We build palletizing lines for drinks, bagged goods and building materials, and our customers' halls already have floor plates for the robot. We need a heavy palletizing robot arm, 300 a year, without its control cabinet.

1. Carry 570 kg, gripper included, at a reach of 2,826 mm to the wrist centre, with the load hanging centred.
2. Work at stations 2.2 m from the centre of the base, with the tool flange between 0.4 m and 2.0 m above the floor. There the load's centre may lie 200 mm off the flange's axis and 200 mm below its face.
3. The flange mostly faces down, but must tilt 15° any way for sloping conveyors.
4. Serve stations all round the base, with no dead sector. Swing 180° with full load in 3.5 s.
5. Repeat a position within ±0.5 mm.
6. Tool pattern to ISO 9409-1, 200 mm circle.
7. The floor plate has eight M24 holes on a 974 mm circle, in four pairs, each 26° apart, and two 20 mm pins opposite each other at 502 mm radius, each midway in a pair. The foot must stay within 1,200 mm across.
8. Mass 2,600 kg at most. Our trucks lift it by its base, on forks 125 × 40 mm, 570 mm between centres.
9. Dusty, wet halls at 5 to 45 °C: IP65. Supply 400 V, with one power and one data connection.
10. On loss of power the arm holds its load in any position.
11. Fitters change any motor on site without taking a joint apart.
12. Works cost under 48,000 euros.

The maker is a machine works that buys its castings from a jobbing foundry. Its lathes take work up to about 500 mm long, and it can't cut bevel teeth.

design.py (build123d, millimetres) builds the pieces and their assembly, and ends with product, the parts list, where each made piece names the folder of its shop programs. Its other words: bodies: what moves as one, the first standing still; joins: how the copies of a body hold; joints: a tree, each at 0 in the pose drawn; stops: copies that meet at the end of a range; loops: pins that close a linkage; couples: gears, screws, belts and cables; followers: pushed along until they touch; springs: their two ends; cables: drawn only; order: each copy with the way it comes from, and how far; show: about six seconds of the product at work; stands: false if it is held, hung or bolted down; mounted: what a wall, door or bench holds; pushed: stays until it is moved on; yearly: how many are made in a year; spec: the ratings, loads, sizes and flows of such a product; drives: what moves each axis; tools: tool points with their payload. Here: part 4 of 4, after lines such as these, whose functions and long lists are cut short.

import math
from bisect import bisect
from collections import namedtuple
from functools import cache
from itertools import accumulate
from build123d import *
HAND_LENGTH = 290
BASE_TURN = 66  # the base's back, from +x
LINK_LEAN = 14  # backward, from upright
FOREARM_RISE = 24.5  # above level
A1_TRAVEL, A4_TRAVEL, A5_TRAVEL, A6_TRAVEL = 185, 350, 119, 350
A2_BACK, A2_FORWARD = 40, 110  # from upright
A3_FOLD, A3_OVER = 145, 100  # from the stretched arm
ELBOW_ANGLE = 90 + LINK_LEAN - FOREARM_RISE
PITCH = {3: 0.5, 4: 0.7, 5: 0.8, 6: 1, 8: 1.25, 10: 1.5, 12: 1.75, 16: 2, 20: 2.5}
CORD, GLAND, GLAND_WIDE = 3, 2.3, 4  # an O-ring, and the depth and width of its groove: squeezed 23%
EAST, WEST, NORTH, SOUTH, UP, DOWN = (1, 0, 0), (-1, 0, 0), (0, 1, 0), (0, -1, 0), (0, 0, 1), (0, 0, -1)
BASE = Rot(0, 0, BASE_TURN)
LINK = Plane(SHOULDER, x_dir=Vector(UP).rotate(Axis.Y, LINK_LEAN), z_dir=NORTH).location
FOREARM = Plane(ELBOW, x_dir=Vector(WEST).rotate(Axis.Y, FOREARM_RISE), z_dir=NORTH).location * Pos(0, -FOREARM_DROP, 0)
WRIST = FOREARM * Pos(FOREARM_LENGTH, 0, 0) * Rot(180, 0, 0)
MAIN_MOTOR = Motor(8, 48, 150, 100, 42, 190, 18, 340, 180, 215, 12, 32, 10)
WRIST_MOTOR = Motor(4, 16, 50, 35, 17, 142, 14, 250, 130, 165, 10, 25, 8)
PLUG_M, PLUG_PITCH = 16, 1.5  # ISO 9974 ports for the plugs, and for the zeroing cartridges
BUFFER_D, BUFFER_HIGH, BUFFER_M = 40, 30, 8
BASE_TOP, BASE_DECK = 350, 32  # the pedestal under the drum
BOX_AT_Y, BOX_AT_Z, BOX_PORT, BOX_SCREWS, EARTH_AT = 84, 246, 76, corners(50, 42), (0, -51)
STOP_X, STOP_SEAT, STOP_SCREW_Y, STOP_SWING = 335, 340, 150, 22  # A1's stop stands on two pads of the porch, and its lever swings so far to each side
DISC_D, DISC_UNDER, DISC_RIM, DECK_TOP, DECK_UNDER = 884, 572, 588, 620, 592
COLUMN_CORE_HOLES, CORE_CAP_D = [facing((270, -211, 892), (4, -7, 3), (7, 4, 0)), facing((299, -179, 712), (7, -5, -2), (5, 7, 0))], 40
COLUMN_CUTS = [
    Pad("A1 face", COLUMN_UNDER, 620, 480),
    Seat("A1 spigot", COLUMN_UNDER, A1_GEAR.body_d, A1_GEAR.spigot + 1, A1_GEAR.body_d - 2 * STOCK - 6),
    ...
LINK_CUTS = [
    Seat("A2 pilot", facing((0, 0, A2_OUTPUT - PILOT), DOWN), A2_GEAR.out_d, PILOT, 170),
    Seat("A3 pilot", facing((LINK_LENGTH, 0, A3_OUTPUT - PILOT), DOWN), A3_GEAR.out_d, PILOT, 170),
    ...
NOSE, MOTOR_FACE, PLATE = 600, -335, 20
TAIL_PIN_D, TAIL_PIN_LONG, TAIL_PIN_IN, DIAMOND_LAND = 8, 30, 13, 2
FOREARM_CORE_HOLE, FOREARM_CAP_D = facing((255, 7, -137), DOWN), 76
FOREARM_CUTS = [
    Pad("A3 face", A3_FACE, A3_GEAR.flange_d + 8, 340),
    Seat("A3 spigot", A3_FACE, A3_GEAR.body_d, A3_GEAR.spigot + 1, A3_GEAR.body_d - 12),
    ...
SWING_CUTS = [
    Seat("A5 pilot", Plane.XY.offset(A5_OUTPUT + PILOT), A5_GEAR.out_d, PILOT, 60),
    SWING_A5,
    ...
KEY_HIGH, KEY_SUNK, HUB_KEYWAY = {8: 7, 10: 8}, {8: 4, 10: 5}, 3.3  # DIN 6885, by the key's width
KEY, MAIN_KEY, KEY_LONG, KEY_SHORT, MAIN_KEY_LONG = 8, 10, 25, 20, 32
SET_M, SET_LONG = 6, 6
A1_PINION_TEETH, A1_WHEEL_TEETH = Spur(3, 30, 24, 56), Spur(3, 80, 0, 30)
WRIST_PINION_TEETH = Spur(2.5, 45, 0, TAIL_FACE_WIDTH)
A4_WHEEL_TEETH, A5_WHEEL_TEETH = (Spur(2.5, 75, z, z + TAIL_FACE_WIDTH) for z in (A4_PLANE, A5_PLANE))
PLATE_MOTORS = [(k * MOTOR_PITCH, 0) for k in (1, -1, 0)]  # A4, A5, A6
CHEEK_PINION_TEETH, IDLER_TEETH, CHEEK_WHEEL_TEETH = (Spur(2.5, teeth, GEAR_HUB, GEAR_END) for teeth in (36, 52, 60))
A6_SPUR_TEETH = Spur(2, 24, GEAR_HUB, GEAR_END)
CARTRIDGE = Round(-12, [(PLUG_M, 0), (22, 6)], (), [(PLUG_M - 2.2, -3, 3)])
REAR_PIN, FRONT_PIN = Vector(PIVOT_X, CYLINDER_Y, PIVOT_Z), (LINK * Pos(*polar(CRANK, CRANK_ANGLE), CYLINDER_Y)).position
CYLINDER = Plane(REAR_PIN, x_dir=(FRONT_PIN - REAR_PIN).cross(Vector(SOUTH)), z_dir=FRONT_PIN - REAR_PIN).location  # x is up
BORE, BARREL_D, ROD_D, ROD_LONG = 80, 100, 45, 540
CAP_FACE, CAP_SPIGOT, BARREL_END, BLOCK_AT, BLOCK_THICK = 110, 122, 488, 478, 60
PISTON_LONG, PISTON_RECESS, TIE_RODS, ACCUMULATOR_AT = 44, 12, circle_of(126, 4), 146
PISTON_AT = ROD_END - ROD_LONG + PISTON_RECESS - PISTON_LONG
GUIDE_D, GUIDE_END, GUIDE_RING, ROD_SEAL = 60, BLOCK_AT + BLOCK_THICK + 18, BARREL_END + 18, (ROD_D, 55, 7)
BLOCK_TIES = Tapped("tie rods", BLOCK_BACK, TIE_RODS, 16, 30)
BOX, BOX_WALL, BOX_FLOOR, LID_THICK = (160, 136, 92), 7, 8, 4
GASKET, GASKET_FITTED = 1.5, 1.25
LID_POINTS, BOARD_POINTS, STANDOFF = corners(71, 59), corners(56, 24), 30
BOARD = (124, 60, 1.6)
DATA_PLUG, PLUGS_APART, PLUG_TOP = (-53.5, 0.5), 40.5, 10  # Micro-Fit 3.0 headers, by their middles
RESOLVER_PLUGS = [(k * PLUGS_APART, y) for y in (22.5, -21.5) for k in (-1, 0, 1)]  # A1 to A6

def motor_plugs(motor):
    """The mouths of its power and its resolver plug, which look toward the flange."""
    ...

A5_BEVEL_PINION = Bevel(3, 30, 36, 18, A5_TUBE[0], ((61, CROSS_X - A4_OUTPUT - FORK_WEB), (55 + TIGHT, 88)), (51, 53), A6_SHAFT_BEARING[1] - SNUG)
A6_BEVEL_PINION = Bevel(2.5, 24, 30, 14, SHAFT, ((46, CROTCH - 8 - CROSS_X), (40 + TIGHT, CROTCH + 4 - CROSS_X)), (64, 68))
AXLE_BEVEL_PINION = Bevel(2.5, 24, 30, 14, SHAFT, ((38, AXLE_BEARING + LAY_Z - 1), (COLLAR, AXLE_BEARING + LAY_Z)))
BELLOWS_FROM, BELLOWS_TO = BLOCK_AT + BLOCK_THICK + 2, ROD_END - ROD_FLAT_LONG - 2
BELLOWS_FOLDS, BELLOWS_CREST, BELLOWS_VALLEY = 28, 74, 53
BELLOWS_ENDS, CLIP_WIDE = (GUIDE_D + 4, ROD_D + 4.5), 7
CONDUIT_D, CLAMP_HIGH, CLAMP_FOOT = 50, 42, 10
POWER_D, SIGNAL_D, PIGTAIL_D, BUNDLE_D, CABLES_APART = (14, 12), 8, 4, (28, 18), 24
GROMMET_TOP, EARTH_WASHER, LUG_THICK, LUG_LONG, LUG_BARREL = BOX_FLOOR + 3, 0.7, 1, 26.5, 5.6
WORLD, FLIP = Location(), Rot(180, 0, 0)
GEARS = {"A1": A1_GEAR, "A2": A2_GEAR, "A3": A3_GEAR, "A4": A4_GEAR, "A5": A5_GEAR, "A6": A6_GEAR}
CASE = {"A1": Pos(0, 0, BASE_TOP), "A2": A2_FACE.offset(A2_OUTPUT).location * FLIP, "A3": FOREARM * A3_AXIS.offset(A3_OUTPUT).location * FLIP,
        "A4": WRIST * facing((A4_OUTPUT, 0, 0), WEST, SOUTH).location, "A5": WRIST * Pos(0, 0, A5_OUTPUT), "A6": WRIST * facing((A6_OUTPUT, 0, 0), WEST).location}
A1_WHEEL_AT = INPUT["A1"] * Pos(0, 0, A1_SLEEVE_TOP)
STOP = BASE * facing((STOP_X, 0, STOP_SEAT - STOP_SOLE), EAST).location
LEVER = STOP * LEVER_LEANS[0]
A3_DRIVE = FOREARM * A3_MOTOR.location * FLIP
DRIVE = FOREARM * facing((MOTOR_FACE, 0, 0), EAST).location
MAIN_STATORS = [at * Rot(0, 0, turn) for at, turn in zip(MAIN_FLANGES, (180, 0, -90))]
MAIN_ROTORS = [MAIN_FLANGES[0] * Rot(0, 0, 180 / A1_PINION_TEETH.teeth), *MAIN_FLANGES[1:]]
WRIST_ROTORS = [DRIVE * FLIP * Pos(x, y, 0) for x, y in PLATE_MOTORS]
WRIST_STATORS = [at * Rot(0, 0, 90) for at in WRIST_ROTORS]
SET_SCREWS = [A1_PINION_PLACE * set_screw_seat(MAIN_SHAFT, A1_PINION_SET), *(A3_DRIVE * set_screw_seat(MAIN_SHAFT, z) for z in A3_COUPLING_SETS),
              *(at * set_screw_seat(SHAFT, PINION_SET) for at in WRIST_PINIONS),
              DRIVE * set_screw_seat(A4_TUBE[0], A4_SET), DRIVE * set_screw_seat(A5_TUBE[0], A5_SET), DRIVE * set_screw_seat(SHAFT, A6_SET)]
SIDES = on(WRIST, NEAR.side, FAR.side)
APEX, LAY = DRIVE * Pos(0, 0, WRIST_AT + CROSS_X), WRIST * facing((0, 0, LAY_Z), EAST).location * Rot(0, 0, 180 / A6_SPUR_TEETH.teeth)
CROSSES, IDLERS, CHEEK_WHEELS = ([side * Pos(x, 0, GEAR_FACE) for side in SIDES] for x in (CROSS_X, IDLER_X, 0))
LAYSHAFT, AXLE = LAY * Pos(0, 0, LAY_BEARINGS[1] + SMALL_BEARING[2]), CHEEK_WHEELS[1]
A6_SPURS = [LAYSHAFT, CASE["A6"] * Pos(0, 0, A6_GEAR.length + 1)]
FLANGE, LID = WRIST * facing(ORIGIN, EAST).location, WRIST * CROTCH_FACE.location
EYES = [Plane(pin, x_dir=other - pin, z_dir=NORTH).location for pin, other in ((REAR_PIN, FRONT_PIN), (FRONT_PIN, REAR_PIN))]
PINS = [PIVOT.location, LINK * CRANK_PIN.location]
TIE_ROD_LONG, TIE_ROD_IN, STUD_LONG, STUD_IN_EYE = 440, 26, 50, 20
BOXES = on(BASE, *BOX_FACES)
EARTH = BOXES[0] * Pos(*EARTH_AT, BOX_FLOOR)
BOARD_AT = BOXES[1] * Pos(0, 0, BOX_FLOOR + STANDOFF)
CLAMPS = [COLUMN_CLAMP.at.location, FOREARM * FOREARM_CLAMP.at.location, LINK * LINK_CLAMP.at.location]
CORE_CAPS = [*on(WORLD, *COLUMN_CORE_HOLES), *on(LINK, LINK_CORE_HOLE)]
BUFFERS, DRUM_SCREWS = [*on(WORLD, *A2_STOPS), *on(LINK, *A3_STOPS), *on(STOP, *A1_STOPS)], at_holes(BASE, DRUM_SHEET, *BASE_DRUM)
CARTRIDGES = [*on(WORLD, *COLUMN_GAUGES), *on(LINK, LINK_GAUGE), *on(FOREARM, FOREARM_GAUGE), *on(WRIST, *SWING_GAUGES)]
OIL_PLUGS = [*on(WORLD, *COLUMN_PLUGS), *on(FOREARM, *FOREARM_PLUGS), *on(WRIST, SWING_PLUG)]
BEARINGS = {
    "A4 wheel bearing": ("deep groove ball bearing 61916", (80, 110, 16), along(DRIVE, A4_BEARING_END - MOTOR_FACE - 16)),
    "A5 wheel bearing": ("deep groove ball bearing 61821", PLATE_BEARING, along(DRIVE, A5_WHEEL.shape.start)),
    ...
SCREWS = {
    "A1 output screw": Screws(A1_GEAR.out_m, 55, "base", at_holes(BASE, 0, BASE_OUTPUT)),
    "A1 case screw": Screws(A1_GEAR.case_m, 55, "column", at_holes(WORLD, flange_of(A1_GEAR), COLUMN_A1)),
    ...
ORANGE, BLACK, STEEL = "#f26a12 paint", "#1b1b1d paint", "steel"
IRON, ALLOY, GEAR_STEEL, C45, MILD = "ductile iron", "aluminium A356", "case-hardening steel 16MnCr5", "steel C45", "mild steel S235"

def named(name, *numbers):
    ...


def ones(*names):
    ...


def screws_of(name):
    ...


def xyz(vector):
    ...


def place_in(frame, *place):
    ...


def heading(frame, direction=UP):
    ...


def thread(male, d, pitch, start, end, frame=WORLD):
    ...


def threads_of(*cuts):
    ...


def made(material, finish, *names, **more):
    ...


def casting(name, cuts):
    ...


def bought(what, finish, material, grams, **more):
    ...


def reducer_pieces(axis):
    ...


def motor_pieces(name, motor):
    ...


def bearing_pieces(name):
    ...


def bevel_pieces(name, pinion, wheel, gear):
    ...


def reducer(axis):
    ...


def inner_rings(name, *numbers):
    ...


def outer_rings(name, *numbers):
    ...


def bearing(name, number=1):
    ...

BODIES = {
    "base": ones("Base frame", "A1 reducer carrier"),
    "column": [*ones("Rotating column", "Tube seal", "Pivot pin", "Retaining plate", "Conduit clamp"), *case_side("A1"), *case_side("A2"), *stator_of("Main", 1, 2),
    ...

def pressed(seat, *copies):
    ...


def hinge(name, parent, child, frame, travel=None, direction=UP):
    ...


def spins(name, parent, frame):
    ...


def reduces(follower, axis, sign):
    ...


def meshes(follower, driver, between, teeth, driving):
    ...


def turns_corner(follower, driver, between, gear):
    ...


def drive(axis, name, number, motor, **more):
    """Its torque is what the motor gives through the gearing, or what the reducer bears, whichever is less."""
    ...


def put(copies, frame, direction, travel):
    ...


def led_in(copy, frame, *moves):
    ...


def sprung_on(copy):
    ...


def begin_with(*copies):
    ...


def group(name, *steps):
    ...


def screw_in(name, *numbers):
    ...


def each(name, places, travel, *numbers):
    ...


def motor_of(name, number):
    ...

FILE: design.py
def fit_shaft(k, shaft, frame):
    """A gear shaft goes in with both its bearings on it."""
    return [group(f"gear shaft {k}", begin_with(shaft), put(bearing("Gear", 2 * k), frame, UP, 50), put(bearing("Gear", 2 * k - 1), frame, DOWN, 60),
                  put(named("Gear key", 2 * k - 1, 2 * k), frame, EAST, 12)),
            put(f"@gear shaft {k}", frame, UP, 140), put(f"Bore circlip-{k}", frame, UP, 40)]


def pinion_group(axis, frame):
    """A bevel pinion takes its bearing on the press; a split collar behind its teeth then pushes the outer ring into its seat."""
    return group(f"{axis} pinion", begin_with(f"{axis} bevel pinion-1"), put(bearing(f"{axis} pinion"), frame, UP, 20))


def cheek_steps(k):
    """An idler takes its bearing on the press; a sleeve through its bore then pushes the inner ring on to the pin."""
    side = SIDES[k - 1]
    return [put(f"Cheek pinion-{k}", side, UP, 40), put(f"Shaft circlip-{k}", side, UP, 10), put(f"Idler pin-{k}", side, UP, 50),
            group(f"idler {k}", begin_with(f"Cheek idler-{k}"), put(bearing("Idler", k), side, DOWN, 30)), put(f"@idler {k}", side, UP, 30),
            put(f"Pin circlip-{k}", side, UP, 10), put(f"Cheek wheel-{k}", side, UP, 40), put(f"Shaft circlip-{6 - k}", side, UP, 10)]


def cap_steps(name, k, frame):
    return [group(f"{name.lower()} {k}", begin_with(f"{name}-{k}"), sprung_on(f"{name} seal-{k}")), put(f"@{name.lower()} {k}", frame, UP, 20)]


def eye_steps(k):
    return [begin_with(f"Cylinder eye-{k}"), put(bearing("Eye", k), EYES[k - 1], UP, 45), put(f"Eye circlip-{k}", EYES[k - 1], UP, 20),
            put(f"Grease nipple-{k}", EYES[k - 1], NORTH, 10)]


# The wrist is built up on the forearm
ORDER = [
    begin_with("Base frame-1"), put("Guide tube-1", BASE, UP, 40),
    group("A1 stop", begin_with("Stop bracket-1"), *each("Buffer", BUFFERS, 25, 5, 6), put("Stop lever-1", LEVER, NORTH, 200), put("Stop pin-1", STOP, UP, 85),
          put("Pin circlip-3", STOP, DOWN, 10)),
    put("@A1 stop", BASE, UP, 40), screw_in("Stop screw"),
    group("column", begin_with("Rotating column-1"), put("Tube seal-1", WORLD, DOWN, 100), put("Pivot pin-1", PINS[0], UP, 80), *each("Buffer", BUFFERS, 25, 1, 2),
          *each("Zeroing cartridge", CARTRIDGES, 15, 1, 2),
          *each("Oil plug", OIL_PLUGS, 15, 1, 2), *cap_steps("Core cap", 1, CORE_CAPS[0]), *cap_steps("Core cap", 2, CORE_CAPS[1]), put("Conduit clamp-1", CLAMPS[0], UP, 20),
          screw_in("Column clamp screw"),
          group("A1 reducer", begin_with(*reducer("A1")), put("A1 wheel-1", BASE, UP, 30), screw_in("A1 wheel screw")), put("@A1 reducer", WORLD, DOWN, 80),
          screw_in("A1 case screw")),
    put("@column", WORLD, UP, 290), screw_in("A1 output screw"),
    group("A1 motor", begin_with(*motor_of("Main", 1)), put("A1 pinion-1", WORLD, DOWN, 50), *each("Set screw", SET_SCREWS, 15, 1)),
    put("@A1 motor", WORLD, UP, 420), screw_in("A1 motor screw"),
    put(reducer("A2"), WORLD, NORTH, 420), screw_in("A2 case screw"), put(motor_of("Main", 2), WORLD, SOUTH, 380), screw_in("A2 motor screw"),
    group("link arm", begin_with("Link arm-1"), put("Pivot pin-2", PINS[1], UP, 80), *each("Buffer", BUFFERS, 25, 3, 4), *each("Zeroing cartridge", CARTRIDGES, 15, 3),
          *cap_steps("Core cap", 3, CORE_CAPS[2]), put("Conduit clamp-3", CLAMPS[2], UP, 20), screw_in("Link clamp screw")),
    put("@link arm", WORLD, NORTH, 320), screw_in("A2 output screw"),

    group("forearm",
          begin_with("Forearm-1"), put(reducer("A3"), FOREARM, UP, 90), screw_in("A3 case screw"), put(reducer("A4"), FOREARM, EAST, 60), screw_in("A4 case screw"),
          *each("Oil plug", OIL_PLUGS, 15, 3, 4), *each("Zeroing cartridge", CARTRIDGES, 15, 4), *cap_steps("Forearm cap", 1, FOREARM * FLIP),
          put("Conduit clamp-2", CLAMPS[1], UP, 20), screw_in("Forearm clamp screw"),
          group("fork", begin_with("Wrist fork-1"), pinion_group("A5", APEX * FLIP), put("@A5 pinion", WRIST, EAST, 520)),
          put("@fork", WRIST, EAST, 70), screw_in("A4 output screw"),
          led_in("A5 bevel wheel-1", WRIST, (40, 0, -33), (450, 0, 0)), *fit_shaft(1, "Gear shaft-1", SIDES[0]),
          led_in("A6 bevel wheel-1", WRIST, (0, 0, 20), (450, 0, 0)), *fit_shaft(2, "Gear shaft-2", SIDES[1]),
          put(bearing("A4 wheel"), DRIVE, DOWN, 170),
          group("A4 drive", begin_with("A4 drive tube-1"), put(named("Drive key", 1, 2), DRIVE, EAST, 12), put("A4 wheel-1", DRIVE, DOWN, 50),
                *each("Set screw", SET_SCREWS, 25, 6)),
          put("@A4 drive", DRIVE, DOWN, 940),
          group("inner drives",
                begin_with("A5 drive tube-1"), put(named("Drive key", 3, 4), DRIVE, EAST, 12), put("A5 wheel-1", DRIVE, DOWN, 50), *each("Set screw", SET_SCREWS, 20, 7),
                put(bearing("A5 wheel"), DRIVE, DOWN, 20),
                group("A6 drive", begin_with("A6 drive shaft-1"), put("Drive key-5", DRIVE, EAST, 12), put("A6 coupling-1", DRIVE, DOWN, 50),
                      *each("Set screw", SET_SCREWS, 15, 8)),
                put("@A6 drive", DRIVE, DOWN, 1180)),
          put("@inner drives", DRIVE, DOWN, 1180), put(bearing("A6 shaft"), DRIVE, UP, 480), led_in("Drive key-6", DRIVE, (12, 0, 0), (0, 0, 400)),
          put(ones("Dowel", "Diamond pin"), DRIVE, DOWN, 20), put("Motor plate-1", DRIVE, DOWN, 30), screw_in("Motor plate screw"),
          *[step for k in (1, 2) for step in (group(f"A{3 + k} motor", begin_with(*motor_of("Wrist", k)), put(f"Wrist pinion-{k}", DRIVE, UP, 50),
                                                    *each("Set screw", SET_SCREWS, 15, 3 + k)), put(f"@A{3 + k} motor", DRIVE, DOWN, 340))],
          put(motor_of("Wrist", 3), DRIVE, DOWN, 340), screw_in("Wrist motor screw"),
          group("gear lid", begin_with("Gear lid-1"), pinion_group("A6", APEX), put("@A6 pinion", LID, DOWN, 20)),
          put("@gear lid", LID, UP, 400), screw_in("Gear lid screw"),
          group("swing housing",
                begin_with("Swing housing-1"), led_in("Layshaft bevel wheel-1", WRIST, (-44, 0, 0), (0, 0, -120)), *fit_shaft(3, "Gear shaft-3", LAYSHAFT),
                put("A6 spur gear-1", LAYSHAFT, UP, 110), put("Shaft circlip-3", LAYSHAFT, UP, 80), put(bearing("Support"), SIDES[1], UP, 30),
                group("A6 reducer", begin_with(*reducer("A6")), put("A6 spur gear-2", CASE["A6"], UP, 40), put("Shaft circlip-6", CASE["A6"], UP, 10)),
                put("@A6 reducer", WRIST, EAST, 100), screw_in("A6 case screw"), put("Tool flange-1", WRIST, EAST, 20), screw_in("A6 output screw"),
                *each("Oil plug", OIL_PLUGS, 15, 5), *each("Zeroing cartridge", CARTRIDGES, 15, 5, 6)),
          put("@swing housing", WRIST, EAST, 290), put(reducer("A5"), SIDES[0], UP, 130), screw_in("A5 case screw"), screw_in("A5 output screw"),
          group("trunnion", begin_with("Trunnion-1"), *fit_shaft(4, "A6 axle-1", AXLE), put("Axle bevel pinion-1", AXLE, DOWN, 40)),
          put("@trunnion", SIDES[1], UP, 110), screw_in("Trunnion screw"), *cheek_steps(1), *cheek_steps(2),
          put("Near cover-1", SIDES[0], UP, 20), screw_in("Near cover screw"), put("Far cover-1", SIDES[1], UP, 20), screw_in("Far cover screw"),
          group("A3 motor", begin_with("A3 input shaft-1"), put(named("A3 key", 1, 2), A3_DRIVE, EAST, 12), put("A3 coupling-1", A3_DRIVE, DOWN, 50),
                put(motor_of("Main", 3), A3_DRIVE, DOWN, 70), *each("Set screw", SET_SCREWS, 15, 2, 3)),
          put("@A3 motor", A3_DRIVE, DOWN, 380), screw_in("A3 motor screw")),
    put("@forearm", WORLD, SOUTH, 150), screw_in("A3 output screw"),

    group("counterbalance",
          begin_with("Manifold block-1"), group("rod guide", begin_with("Rod guide-1"), sprung_on("Guide seal-1")), put("@rod guide", CYLINDER, DOWN, 90),
          put("Rod seal-1", CYLINDER, DOWN, 25), put("Barrel seal-1", CYLINDER, DOWN, 20), put("Piston rod-1", CYLINDER, UP, 400),
          group("piston", begin_with("Piston-1"), sprung_on("Rod end seal-1"), sprung_on("Piston seal-1"), sprung_on("Wear ring-1")),
          put("@piston", CYLINDER, DOWN, 20), screw_in("Piston screw"), put("Cylinder barrel-1", CYLINDER, DOWN, 330), put(named("Tie rod", 1, 2, 3, 4), CYLINDER, DOWN, 450),
          group("rear eye", *eye_steps(1), put("Cylinder cap-1", CYLINDER, UP, 20), screw_in("Eye screw"), put("Breather-1", CYLINDER, DOWN, 10)),
          put("@rear eye", CYLINDER, DOWN, 70), put(named("Tie rod nut", 1, 2, 3, 4), CYLINDER, DOWN, 30), put("Bellows-1", CYLINDER, UP, 200), sprung_on("Rear bellows clip-1"),
          sprung_on("Front bellows clip-1"), put("Eye stud-1", CYLINDER, UP, 40),
          group("front eye", *eye_steps(2)), put("@front eye", CYLINDER, UP, 30),
          put(named("Accumulator", 1, 2), CYLINDER, DOWN, 30), put("Pressure gauge-1", CYLINDER, NORTH, 20), put("Relief valve-1", CYLINDER, WEST, 15),
          put("Filling valve-1", CYLINDER, EAST, 15)),
    put("@counterbalance", WORLD, NORTH, 160), put(named("Retaining plate", 1, 2), WORLD, NORTH, 30), screw_in("Rear pin screw"), screw_in("Crank pin screw"),

    put(named("Connector box", 1, 2), BASE, EAST, 200), screw_in("Box screw"), put(ones("Motor grommet", "Data grommet"), BASE, EAST, 110),
    put("Earth washer-1", BASE, EAST, 100), put("Earth lug-1", BASE, EAST, 100), screw_in("Earth screw"), put(named("Standoff", 1, 2, 3, 4), BASE, EAST, 100),
    put("Resolver board-1", BASE, EAST, 70), screw_in("Board screw"),
    put(named("Lid gasket", 1, 2), BASE, EAST, 20), put(ones("Motor lid", "Data lid"), BASE, EAST, 20), screw_in("Box lid screw"),
    put(ones("Motor socket", "Data socket"), BASE, EAST, 40), screw_in("Motor socket screw"), screw_in("Data socket screw"),
    put("Front drum-1", BASE, WEST, 600), put("Back drum-1", BASE, EAST, 600), *each("Drum screw", DRUM_SCREWS, 15, *range(1, len(DRUM_SCREWS) + 1)),
]

def via(link, frame, place, direction):
    return [link, place_in(frame, *place), heading(frame, Vector(direction).normalized())]


def cable(d, *through, finish="black rubber"):
    return {"d": d, "finish": finish, "through": list(through)}


def into_plug(link, housing, motor, k):
    return via(link, housing, motor_plugs(motor)[k], UP)


def from_box(k, across, place):
    """From the motor socket (0) or the resolver board's pigtails (1), through the box's grommet and up the guide tube to place."""
    start = (across, 0, SOCKET_FACE - 22 if k == 0 else GROMMET_TOP + 1)
    return [via("base", BOXES[k], start, DOWN), via("base", BOXES[k], (across, 0, -60), DOWN), via("base", WORLD, (*place, BASE_TOP), UP),
            via("column", WORLD, (*place, DECK_TOP), UP)]


def pigtail(plug, across):
    """From a plug of the resolver board, round the board's edge and into its cable."""
    x, y = plug
    beside = math.copysign(BOARD[1] / 2 + 20, y)
    return cable(PIGTAIL_D, via("base", BOARD_AT, (x, y, PLUG_TOP), UP), via("base", BOARD_AT, (x, (y + beside) / 2, PLUG_TOP + 14), (0, y, 0)),
                 via("base", BOARD_AT, (x, beside, PLUG_TOP), DOWN), via("base", BOXES[1], (across, 0, GROMMET_TOP + 1), DOWN))


def wrist_lead(n, k):
    """From the conduit's end, over the elbow motor and down the near side to a plug of a wrist motor."""
    y = PLATE_MOTORS[n][0] + (21, -21)[k]
    lane = 2 * (0, 2, 1)[n] + k
    over, drop_at = (0, 176 + 4 * lane, -128 - 6 * lane), -150 - 13 * lane
    down = [via("forearm", FOREARM, (drop_at, (y + 170) / 2 + 10, -150), (-0.1, -1, 0))] if n else []
    return [CONDUIT_END, via("forearm", FOREARM, over, (-1, -0.1, -0.2)), *down, via("forearm", FOREARM, (MOTOR_FACE + 10, y, -138), (-1, 0, 0)),
            into_plug("forearm", WRIST_STATORS[n], WRIST_MOTOR, k)]


CONDUIT_START = via("column", CLAMPS[0], (0, -20, CLAMP_HIGH), NORTH)
CONDUIT_END = via("forearm", FOREARM, (112, 200, -72), (-1, -0.25, -0.9))
SOCKET_FACE = BOX[2] + GASKET_FITTED + LID_THICK
# Supply, from the control cabinet, which is not part of the robot; it holds the fuses, and its stop circuit cuts the six drives and lets the brakes close.
#   Motor socket: 3 x 400 V from each servo drive. A1 to A3: 31 A at standstill, 80 A peak, 6 mm2. A4 to A6: 10 A, 24 A peak, 2.5 mm2.
#                 24 V for each brake (1.4 A main, 0.9 A wrist), in the motor's own power lead.
#   Earth:        6 mm2 from the socket's frame to a screw of its own in the base; each power lead's earth core bonds its motor, and the casting that this is bolted to.
#   Data socket:  24 V, 0.5 A, fused on the board, and the serial link of the resolver board.
#   Resolver board: 5 V and 3.3 V for its logic; 6.6 V rms excitation at 8 kHz, sine, cosine and winding temperature of each motor, on plugs J2 (A1) to J7 (A6).
#                   Each sine and cosine passes a divider and a pair of clamp diodes before its multiplexer.
# The leads of A3 to A6 run as two bundles to the column, and in one conduit from there to the forearm; it is clamped on each side of A2 and of A3.
CABLES = [
    *[cable((POWER_D[0], SIGNAL_D)[k], *from_box(k, -CABLES_APART, ((2, 34), (28, 20))[k]), into_plug("column", MAIN_STATORS[0], MAIN_MOTOR, 1 - k)) for k in (0, 1)],
    *[cable((POWER_D[0], SIGNAL_D)[k], *from_box(k, CABLES_APART, ((8, -32), (28, -16))[k]), via("column", WORLD, (-60, -70, 800 + 24 * k), (-0.6, -0.3, 0.7)),
            via("column", WORLD, (-290, -100, 1020 - 20 * k), (-0.9, -0.3, 0.3)), into_plug("column", MAIN_STATORS[1], MAIN_MOTOR, k)) for k in (0, 1)],
    *[cable(d, *from_box(k, 0, ((-22, 8), (6, 0))[k]), via("column", WORLD, (-90 + 8 * k, 84 + 14 * k, 716 + 6 * k), (-1, 1, -0.1)), CONDUIT_START)
      for k, d in enumerate(BUNDLE_D)],
    cable(CONDUIT_D, CONDUIT_START, via("column", CLAMPS[0], (0, 20, CLAMP_HIGH), NORTH), via("column", WORLD, (-440, 350, 692), (-1, 0.3, 0.35)),
          via("link arm", LINK, (0, -20, 412), (1, 0.15, 0)), via("link arm", CLAMPS[2], (0, 0, CLAMP_HIGH), NORTH), via("link arm", LINK, (400, -66, 385), (1, -0.05, -0.45)),
          via("link arm", LINK, (600, -40, 318), (1, 0.1, 0)), via("link arm", LINK, (1080, 50, 368), (1, 0.1, 0)), via("link arm", LINK, (1284, 36, 412), (0.75, -0.45, 0.5)),
          via("forearm", FOREARM, (280, 120, 380), (0.3, 0.4, -0.85)), via("forearm", FOREARM, (268, 228, 130), (-0.35, 0.1, -1)),
          via("forearm", CLAMPS[1], (0, 0, CLAMP_HIGH), SOUTH), CONDUIT_END, finish="black plastic"),
    *[cable((POWER_D[0], SIGNAL_D)[k], CONDUIT_END, into_plug("forearm", MAIN_STATORS[2], MAIN_MOTOR, k)) for k in (0, 1)],
    *[cable((POWER_D[1], SIGNAL_D)[k], *wrist_lead(n, k)) for n in range(3) for k in (0, 1)],
    *[pigtail(plug, across) for plug, across in zip(RESOLVER_PLUGS, (-CABLES_APART, CABLES_APART, 0, 0, 0, 0))],
    cable(PIGTAIL_D, via("base", BOXES[1], (0, 0, SOCKET_FACE - 14), DOWN), via("base", BOARD_AT, (*DATA_PLUG, PLUG_TOP), DOWN)),
    cable(4.5, via("base", BOXES[0], (46, -10, SOCKET_FACE - 22), DOWN), via("base", BOXES[0], (56, -40, 36), (0, -0.6, -1)),
          via("base", EARTH, (LUG_LONG, 0, EARTH_WASHER + LUG_BARREL / 2), WEST), finish="green plastic"),
]

product = {
    "name": "Six-axis palletizing robot, 570 kg",
    "yearly": 300,
    "pieces": {
        **casting("Rotating column", COLUMN_CUTS), **casting("Link arm", LINK_CUTS), **casting("Forearm", FOREARM_CUTS), **casting("Swing housing", SWING_CUTS),
        **made(IRON, ORANGE, "Base frame", "Wrist fork"),
        **made(ALLOY, ORANGE, "Near cover", "Far cover"),
        **made(ALLOY, BLACK, "Connector box"),
        **made("steel DC01", BLACK, "Front drum", "Back drum"),
        **made("aluminium 5052-H32", BLACK, "Motor lid", "Data lid"),
        **made("aluminium 6061-T6", ORANGE, "Motor plate", "Gear lid"),
        **made(GEAR_STEEL, STEEL, "A1 pinion", "A1 wheel", "Wrist pinion", "A4 wheel", "A5 wheel", "Cheek pinion", "Cheek idler", "Cheek wheel", "A6 spur gear"),
        **made(C45, STEEL, "A3 coupling", "A3 input shaft", "A6 coupling", "A4 drive tube", "A5 drive tube", "A6 drive shaft", "Gear shaft", "A6 axle", "Idler pin",
               "Trunnion", "Piston"),
        **made("alloy steel 42CrMo4", STEEL, "Pivot pin"),
        **made(C45, "blackened steel", "Tool flange"),
        **made("hardened shaft steel", "chrome", "Piston rod"),
        **made("structural steel S355", BLACK, "Cylinder eye", "Cylinder cap", "Cylinder barrel"),
        **made("structural steel S355", BLACK, "Manifold block", threads=threads_of(BLOCK_TIES)),
        **made(MILD, "zinc steel", "Guide tube", "Retaining plate"),
        **made("phosphor bronze", "bronze", "Rod guide"),
        **made("acetal (POM)", "black plastic", "Forearm cap", "Core cap"),
        **made("stainless steel 303", STEEL, "Zeroing cartridge", threads=[thread(True, PLUG_M, PLUG_PITCH, -3, CARTRIDGE.start)]),
        **made("rubber NBR", "black rubber", "Lid gasket"),
        **made("FR4", "green", "Resolver board"),
        **made("structural steel S355", BLACK, "Stop bracket", "Stop lever"),
        **made(C45, "zinc steel", "Stop pin"),
        **{name: piece for axis in GEARS for name, piece in reducer_pieces(axis).items()},
        **motor_pieces("Main motor", MAIN_MOTOR), **motor_pieces("Wrist motor", WRIST_MOTOR),
        **{copy: piece for name in BEARINGS for copy, piece in bearing_pieces(name).items()},
        **bevel_pieces("A5", "A5 bevel pinion", "A5 bevel wheel", A5_BEVEL_PINION),
        **bevel_pieces("A6 first", "A6 bevel pinion", "A6 bevel wheel", A6_BEVEL_PINION),
        **bevel_pieces("A6 second", "Axle bevel pinion", "Layshaft bevel wheel", AXLE_BEVEL_PINION),
        **{name: {"bought": f"ISO4762 M{batch.m}x{batch.length}", "finish": ORANGE if "cover" in name else "blackened steel"} for name, batch in SCREWS.items()},
        "Drum screw": {"bought": "ISO7380 M6x12"},
        "Set screw": {"bought": f"ISO4026 M{SET_M}x{SET_LONG}"},
        "Dowel": {"bought": f"ISO2338 {TAIL_PIN_D}x{TAIL_PIN_LONG}"},
        "Diamond pin": bought(f"diamond locating pin {TAIL_PIN_D} x {TAIL_PIN_LONG}, hardened and ground, shank s6, head e7", STEEL, STEEL, 9),
        "Tie rod": {"bought": f"ROD M16x{TIE_ROD_LONG}"},
        "Eye stud": {"bought": f"ROD M20x{STUD_LONG}"},
        "Tie rod nut": {"bought": "ISO4032 M16"},
        **{name: bought(f"parallel key DIN6885 A {wide} x {KEY_HIGH[wide]} x {long}, steel C45", STEEL, STEEL, 0.0073 * wide * KEY_HIGH[wide] * long)
           for name, wide, long in (("A3 key", MAIN_KEY, MAIN_KEY_LONG), ("Drive key", KEY, KEY_LONG), ("Gear key", KEY, KEY_SHORT))},
        "Shaft circlip": bought("shaft circlip DIN 471 25 x 1.2, groove 23.9 x 1.3", "blackened steel", "spring steel", 1.9, flexible=True),
        "Pin circlip": bought("shaft circlip DIN 471 20 x 1.2, groove 19 x 1.3", "blackened steel", "spring steel", 1.3, flexible=True),
        "Bore circlip": bought("bore circlip DIN 472 47 x 1.75, groove 49.5 x 1.85", "blackened steel", "spring steel", 6.1, flexible=True),
        "Eye circlip": bought("bore circlip DIN 472 90 x 3, groove 93.5 x 3.15", "blackened steel", "spring steel", 38, flexible=True),
        "Tube seal": bought("radial shaft seal DIN 3760 A 100 x 120 x 12", "black rubber", "rubber FKM", 60),
        "Rod seal": bought("hydraulic rod seal 45 x 55 x 7, polyurethane u-cup, 400 bar", "blue plastic", "TPU", 5),
        "Piston seal": bought("hydraulic piston seal 80 x 70 x 8, polyurethane, 400 bar", "blue plastic", "TPU", 10),
        "Wear ring": bought("piston guide strip 5.8 x 1.5, bronze-filled PTFE, cut for bore 80", "brown plastic", "PTFE", 6, flexible=True),
        **{name: {"bought": f"ORING {bore}x{CORD}"} for name, bore in (("Barrel seal", 87), ("Guide seal", GUIDE_D - 5), ("Rod end seal", ROD_D - 1),
                                                                       ("Core cap seal", CORE_CAP_D - 5), ("Forearm cap seal", FOREARM_CAP_D - 5))},
        **{f"{end} bellows clip": bought(f"open ear hose clamp {d:g} x {CLIP_WIDE}, stainless", STEEL, "stainless steel 304", 0.13 * d, flexible=True)
           for end, d in zip(("Rear", "Front"), BELLOWS_ENDS)},
        "Bellows": bought(f"rod bellows {ROD_D} x {BELLOWS_CREST}, NBR, {BELLOWS_FOLDS} folds, 130 to 470 long, with air filter", "black rubber", "rubber NBR", 170),
        "Accumulator": bought("diaphragm accumulator 3.5 l, 330 bar, nitrogen at 162 bar, sealed stud M22x1.5", BLACK, STEEL, 13800, threads=[thread(True, 22, 1.5, 0, 16)]),
        "Pressure gauge": bought("pressure gauge 63, 0 to 400 bar, sealed back stud M16x1.5", STEEL, "stainless steel 304", 230,
                                 threads=[thread(True, PLUG_M, PLUG_PITCH, 0, -14)]),
        "Oil plug": bought("screw plug ISO 9974-4 M16x1.5 with captive NBR sealing ring, magnetic, 400 bar", "blackened steel", STEEL, 28,
                           threads=[thread(True, PLUG_M, PLUG_PITCH, -2.25, -12)]),
        "Filling valve": bought("hydraulic filling and test coupling with check valve and cap, sealed stud M16x1.5, 630 bar", "zinc steel", STEEL, 90,
                                threads=[thread(True, PLUG_M, PLUG_PITCH, -2.25, -12)]),
        "Relief valve": bought("hydraulic pressure relief valve, direct-acting, set and sealed at 315 bar, sealed stud M16x1.5, open outlet in its end", "zinc steel", STEEL, 120,
                               threads=[thread(True, PLUG_M, PLUG_PITCH, -2.25, -12)]),
        "Breather": bought("breather M6 with sintered bronze filter", "bronze", "brass C360", 4, threads=[thread(True, 6, 1, 0, -6)]),
        "Grease nipple": bought("cone-headed grease nipple M6 x 1", "zinc steel", STEEL, 3, threads=[thread(True, 6, 1, 0, -5)]),
        "Buffer": bought("polyurethane stop buffer 40 x 30 with M8 stud", "#d9d4c8 plastic", "TPU", 70, threads=[thread(True, BUFFER_M, PITCH[BUFFER_M], 0, -20)]),
        "Conduit clamp": bought("conduit holder for corrugated conduit 50", "black plastic", "PA6", 90),
        "Standoff": bought("hexagon standoff M4 x 30, male and female", "brass", "brass C360", 10,
                           threads=[thread(True, 4, PITCH[4], 0, -6), thread(False, 4, PITCH[4], STANDOFF, STANDOFF - 10)]),
        "Motor socket": bought("heavy-duty panel socket size 24 B, modular, 18 x 40 A and 24 x 10 A contacts and earth, 690 V, with flange gasket", "grey paint",
                               "aluminium A380", 520),
        "Data socket": bought("circular panel socket M23, 12 poles, with flange gasket", "nickel", "brass C360", 60),

        **{f"{box} grommet": bought(f"split cable entry grommet {BOX_PORT} with strain relief, cables {side}, {middle} and {side}", "black rubber", "rubber NBR", 100)
           for box, side, middle in zip(("Motor", "Data"), (POWER_D[0], SIGNAL_D), BUNDLE_D)},
        "Earth lug": bought("insulated ring cable lug, eye 6.4, for 6 mm2", "tin", "copper", 2),
        "Earth washer": bought("serrated lock washer DIN 6798 A 6.4", "zinc steel", "spring steel", 0.4),
    },
    "bodies": {name: copies + [copy for batch in SCREWS if SCREWS[batch].body == name for copy in screws_of(batch)] for name, copies in BODIES.items()},
    # The outer rings of the gear and eye bearings are an H7 push fit between shoulder and circlip.
    # The A6 drive shaft takes its bearing with retaining compound, and floats on the key of its motor.
    "joins": [
        *pressed("Base frame-1", "Guide tube-1"),
        *pressed("Rotating column-1", "Tube seal-1", "Pivot pin-1", *named("Core cap", 1, 2)),
        *pressed("Link arm-1", "Pivot pin-2", "Core cap-3"),
        *pressed("Forearm-1", "Forearm cap-1", *outer_rings("A4 wheel"), *ones("Dowel", "Diamond pin")),
        *pressed("Wrist fork-1", *outer_rings("A5 pinion"), *named("Idler pin", 1, 2)),
        *pressed("Gear lid-1", *outer_rings("A6 pinion")),
        *pressed("Trunnion-1", *inner_rings("Support")),
        *pressed("Swing housing-1", *outer_rings("Support")),
        *pressed("Motor plate-1", *outer_rings("A5 wheel")),
        *pressed("A4 wheel-1", *inner_rings("A4 wheel")),
        *pressed("A5 wheel-1", *inner_rings("A5 wheel")),
        *pressed("A5 bevel pinion-1", *inner_rings("A5 pinion"), *outer_rings("A6 shaft")),
        [*inner_rings("A6 shaft"), "A6 drive shaft-1", "glue"],
        *pressed("A6 bevel pinion-1", *inner_rings("A6 pinion")),
        *pressed("Gear shaft-1", *inner_rings("Gear", 1, 2), "A5 bevel wheel-1", "Cheek pinion-1"),
        *pressed("Gear shaft-2", *inner_rings("Gear", 3, 4), "A6 bevel wheel-1", "Cheek pinion-2"),
        *pressed("Gear shaft-3", *inner_rings("Gear", 5, 6), "Layshaft bevel wheel-1", "A6 spur gear-1"),
        *pressed("A6 axle-1", *inner_rings("Gear", 7, 8), "Axle bevel pinion-1", "Cheek wheel-2"),
        *[join for k in (1, 2) for seat, copy in (("Idler pin", inner_rings("Idler", k)), ("Cheek idler", outer_rings("Idler", k)), ("Pivot pin", inner_rings("Eye", k)))
          for join in pressed(f"{seat}-{k}", *copy)],
        *pressed("Manifold block-1", "Rod guide-1"),
        *pressed("Rod guide-1", "Rod seal-1"),
        *pressed("Connector box-1", "Motor grommet-1"),
        *pressed("Connector box-2", "Data grommet-1"),
    ],
    # A1, A2 and A3 run onto their buffers just past their ranges. A5 meets the gear lid just past the controller's limits
    "joints": [
        hinge("A1", "base", "column", CASE["A1"], (BASE_TURN - A1_TRAVEL, BASE_TURN + A1_TRAVEL)),
        hinge("A2", "column", "link arm", CASE["A2"], (-A2_FORWARD - LINK_LEAN, A2_BACK - LINK_LEAN), DOWN),
        hinge("A3", "link arm", "forearm", CASE["A3"], (ELBOW_ANGLE - A3_FOLD, ELBOW_ANGLE + A3_OVER), DOWN),
        hinge("A4", "forearm", "fork", CASE["A4"], (-A4_TRAVEL, A4_TRAVEL), DOWN),
        hinge("A5", "fork", "swing", CASE["A5"], (-A5_TRAVEL, A5_TRAVEL), DOWN),
        hinge("A6", "swing", "flange", CASE["A6"], (-A6_TRAVEL, A6_TRAVEL), DOWN),
        hinge("cylinder", "column", "cylinder", EYES[0], (-12, 18)),
        {"name": "rod", "type": "slide", "on": "cylinder", "moves": "rod", "at": place_in(CYLINDER, 0, 0, PISTON_AT), "axis": heading(CYLINDER),
         "range": [round(CAP_SPIGOT - PISTON_AT, 2), round(BARREL_END - PISTON_LONG - PISTON_AT, 2)]},
        hinge("A1 stop", "base", "A1 stop", STOP, (0, 2 * STOP_SWING)),
        spins("A1 input", "column", A1_WHEEL_AT), spins("A1 rotor", "column", MAIN_ROTORS[0]),
        spins("A2 rotor", "column", MAIN_ROTORS[1]), spins("A3 rotor", "forearm", MAIN_ROTORS[2]),
        spins("A4 drive", "forearm", DRIVE), spins("A4 rotor", "forearm", WRIST_ROTORS[0] * FLIP),
        spins("A5 input", "fork", CHEEK_WHEELS[0]), spins("A5 idler", "fork", IDLERS[0]), spins("A5 cross shaft", "fork", CROSSES[0]),
        spins("A5 drive", "forearm", APEX * FLIP), spins("A5 rotor", "forearm", WRIST_ROTORS[1]),
        spins("A6 input", "swing", A6_SPURS[1] * FLIP), spins("A6 layshaft", "swing", LAYSHAFT), spins("A6 axle", "fork", AXLE),
        spins("A6 idler", "fork", IDLERS[1]), spins("A6 cross shaft", "fork", CROSSES[1]), spins("A6 rotor", "forearm", APEX),
    ],
    "stops": [{"joint": "A1 stop", "at": at, "between": ["Stop lever-1", f"Buffer-{k}"]} for at, k in ((0, 5), (2 * STOP_SWING, 6))],
    "followers": [{"joint": "A1 stop", "between": ones("Stop lever", "Rotating column"), "pushed": True}],
    "loops": [{"between": ["rod", "link arm"], "at": xyz(FRONT_PIN), "axis": list(NORTH)}],
    # A4 also turns the trains of A5 and A6, and A5 that of A6, which the controller corrects; each train is listed as it runs with the other axes at rest
    "couples": [
        reduces("A1 input", "A1", -1), meshes("A1 rotor", "A1 input", ones("A1 pinion", "A1 wheel"), A1_PINION_TEETH, A1_WHEEL_TEETH),
        reduces("A2 rotor", "A2", -1), reduces("A3 rotor", "A3", 1),
        reduces("A4 drive", "A4", 1), meshes("A4 rotor", "A4 drive", ones("Wrist pinion", "A4 wheel"), WRIST_PINION_TEETH, A4_WHEEL_TEETH),
        reduces("A5 input", "A5", -1), meshes("A5 idler", "A5 input", ones("Cheek idler", "Cheek wheel"), IDLER_TEETH, CHEEK_WHEEL_TEETH),
        meshes("A5 cross shaft", "A5 idler", ones("Cheek pinion", "Cheek idler"), CHEEK_PINION_TEETH, IDLER_TEETH),
        turns_corner("A5 drive", "A5 cross shaft", ones("A5 bevel pinion", "A5 bevel wheel"), A5_BEVEL_PINION),
        meshes("A5 rotor", "A5 drive", ["Wrist pinion-2", "A5 wheel-1"], WRIST_PINION_TEETH, A5_WHEEL_TEETH),
        reduces("A6 input", "A6", 1), meshes("A6 layshaft", "A6 input", named("A6 spur gear", 1, 2), A6_SPUR_TEETH, A6_SPUR_TEETH),
        turns_corner("A6 axle", "A6 layshaft", ones("Axle bevel pinion", "Layshaft bevel wheel"), AXLE_BEVEL_PINION),
        meshes("A6 idler", "A6 axle", ["Cheek idler-2", "Cheek wheel-2"], IDLER_TEETH, CHEEK_WHEEL_TEETH),
        meshes("A6 cross shaft", "A6 idler", ["Cheek pinion-2", "Cheek idler-2"], CHEEK_PINION_TEETH, IDLER_TEETH),
        turns_corner("A6 rotor", "A6 cross shaft", ones("A6 bevel pinion", "A6 bevel wheel"), A6_BEVEL_PINION),
    ],
    "springs": [{"copy": "Bellows-1", "from": ["cylinder", place_in(CYLINDER, 0, 0, BELLOWS_FROM)], "to": ["rod", place_in(CYLINDER, 0, 0, BELLOWS_TO)]}],
    "drives": [drive("A1", "Main", 1, MAIN_MOTOR), drive("A2", "Main", 2, MAIN_MOTOR), drive("A3", "Main", 3, MAIN_MOTOR),
               drive("A4", "Wrist", 1, WRIST_MOTOR), drive("A5", "Wrist", 2, WRIST_MOTOR, **{"with": "A4"}), drive("A6", "Wrist", 3, WRIST_MOTOR, **{"with": "A5"})],
    "tools": [{"on": "Tool flange-1", "at": place_in(WRIST, HAND_LENGTH, 0, 0), "payload_kg": 570}],
    "cables": CABLES,
    "order": ORDER,
    "show": [{"move": {"A1": a1, "A2": a2, "A3": a3, "A4": a4, "A5": -90 - FOREARM_RISE - a2 - a3, "A6": a6}, "seconds": seconds}
             for a1, a2, a3, a4, a6, seconds in ((-50, -35, 5, 0, 0, 1.3), (-50, -62, 6, 0, 0, 0.7), (-50, -25, 5, 0, 0, 0.7), (140, -25, 5, 0, 190, 2.8),
                                                 (140, -55, 20, 0, 190, 0.7), (140, -25, 5, 45, 190, 0.7))],
    "stands": False,
    "mounted": ["Base frame-1"],
    "spec": {"grams": 2350000, "volts": 400, "ip": 65, "mates": [["Tool flange-1", "PCD 200"]],
             "loads": [{"on": "Tool flange-1", "newtons": 5600, "way": list(DOWN)}, {"in": "Cylinder barrel-1", "bar": 300}]},
}
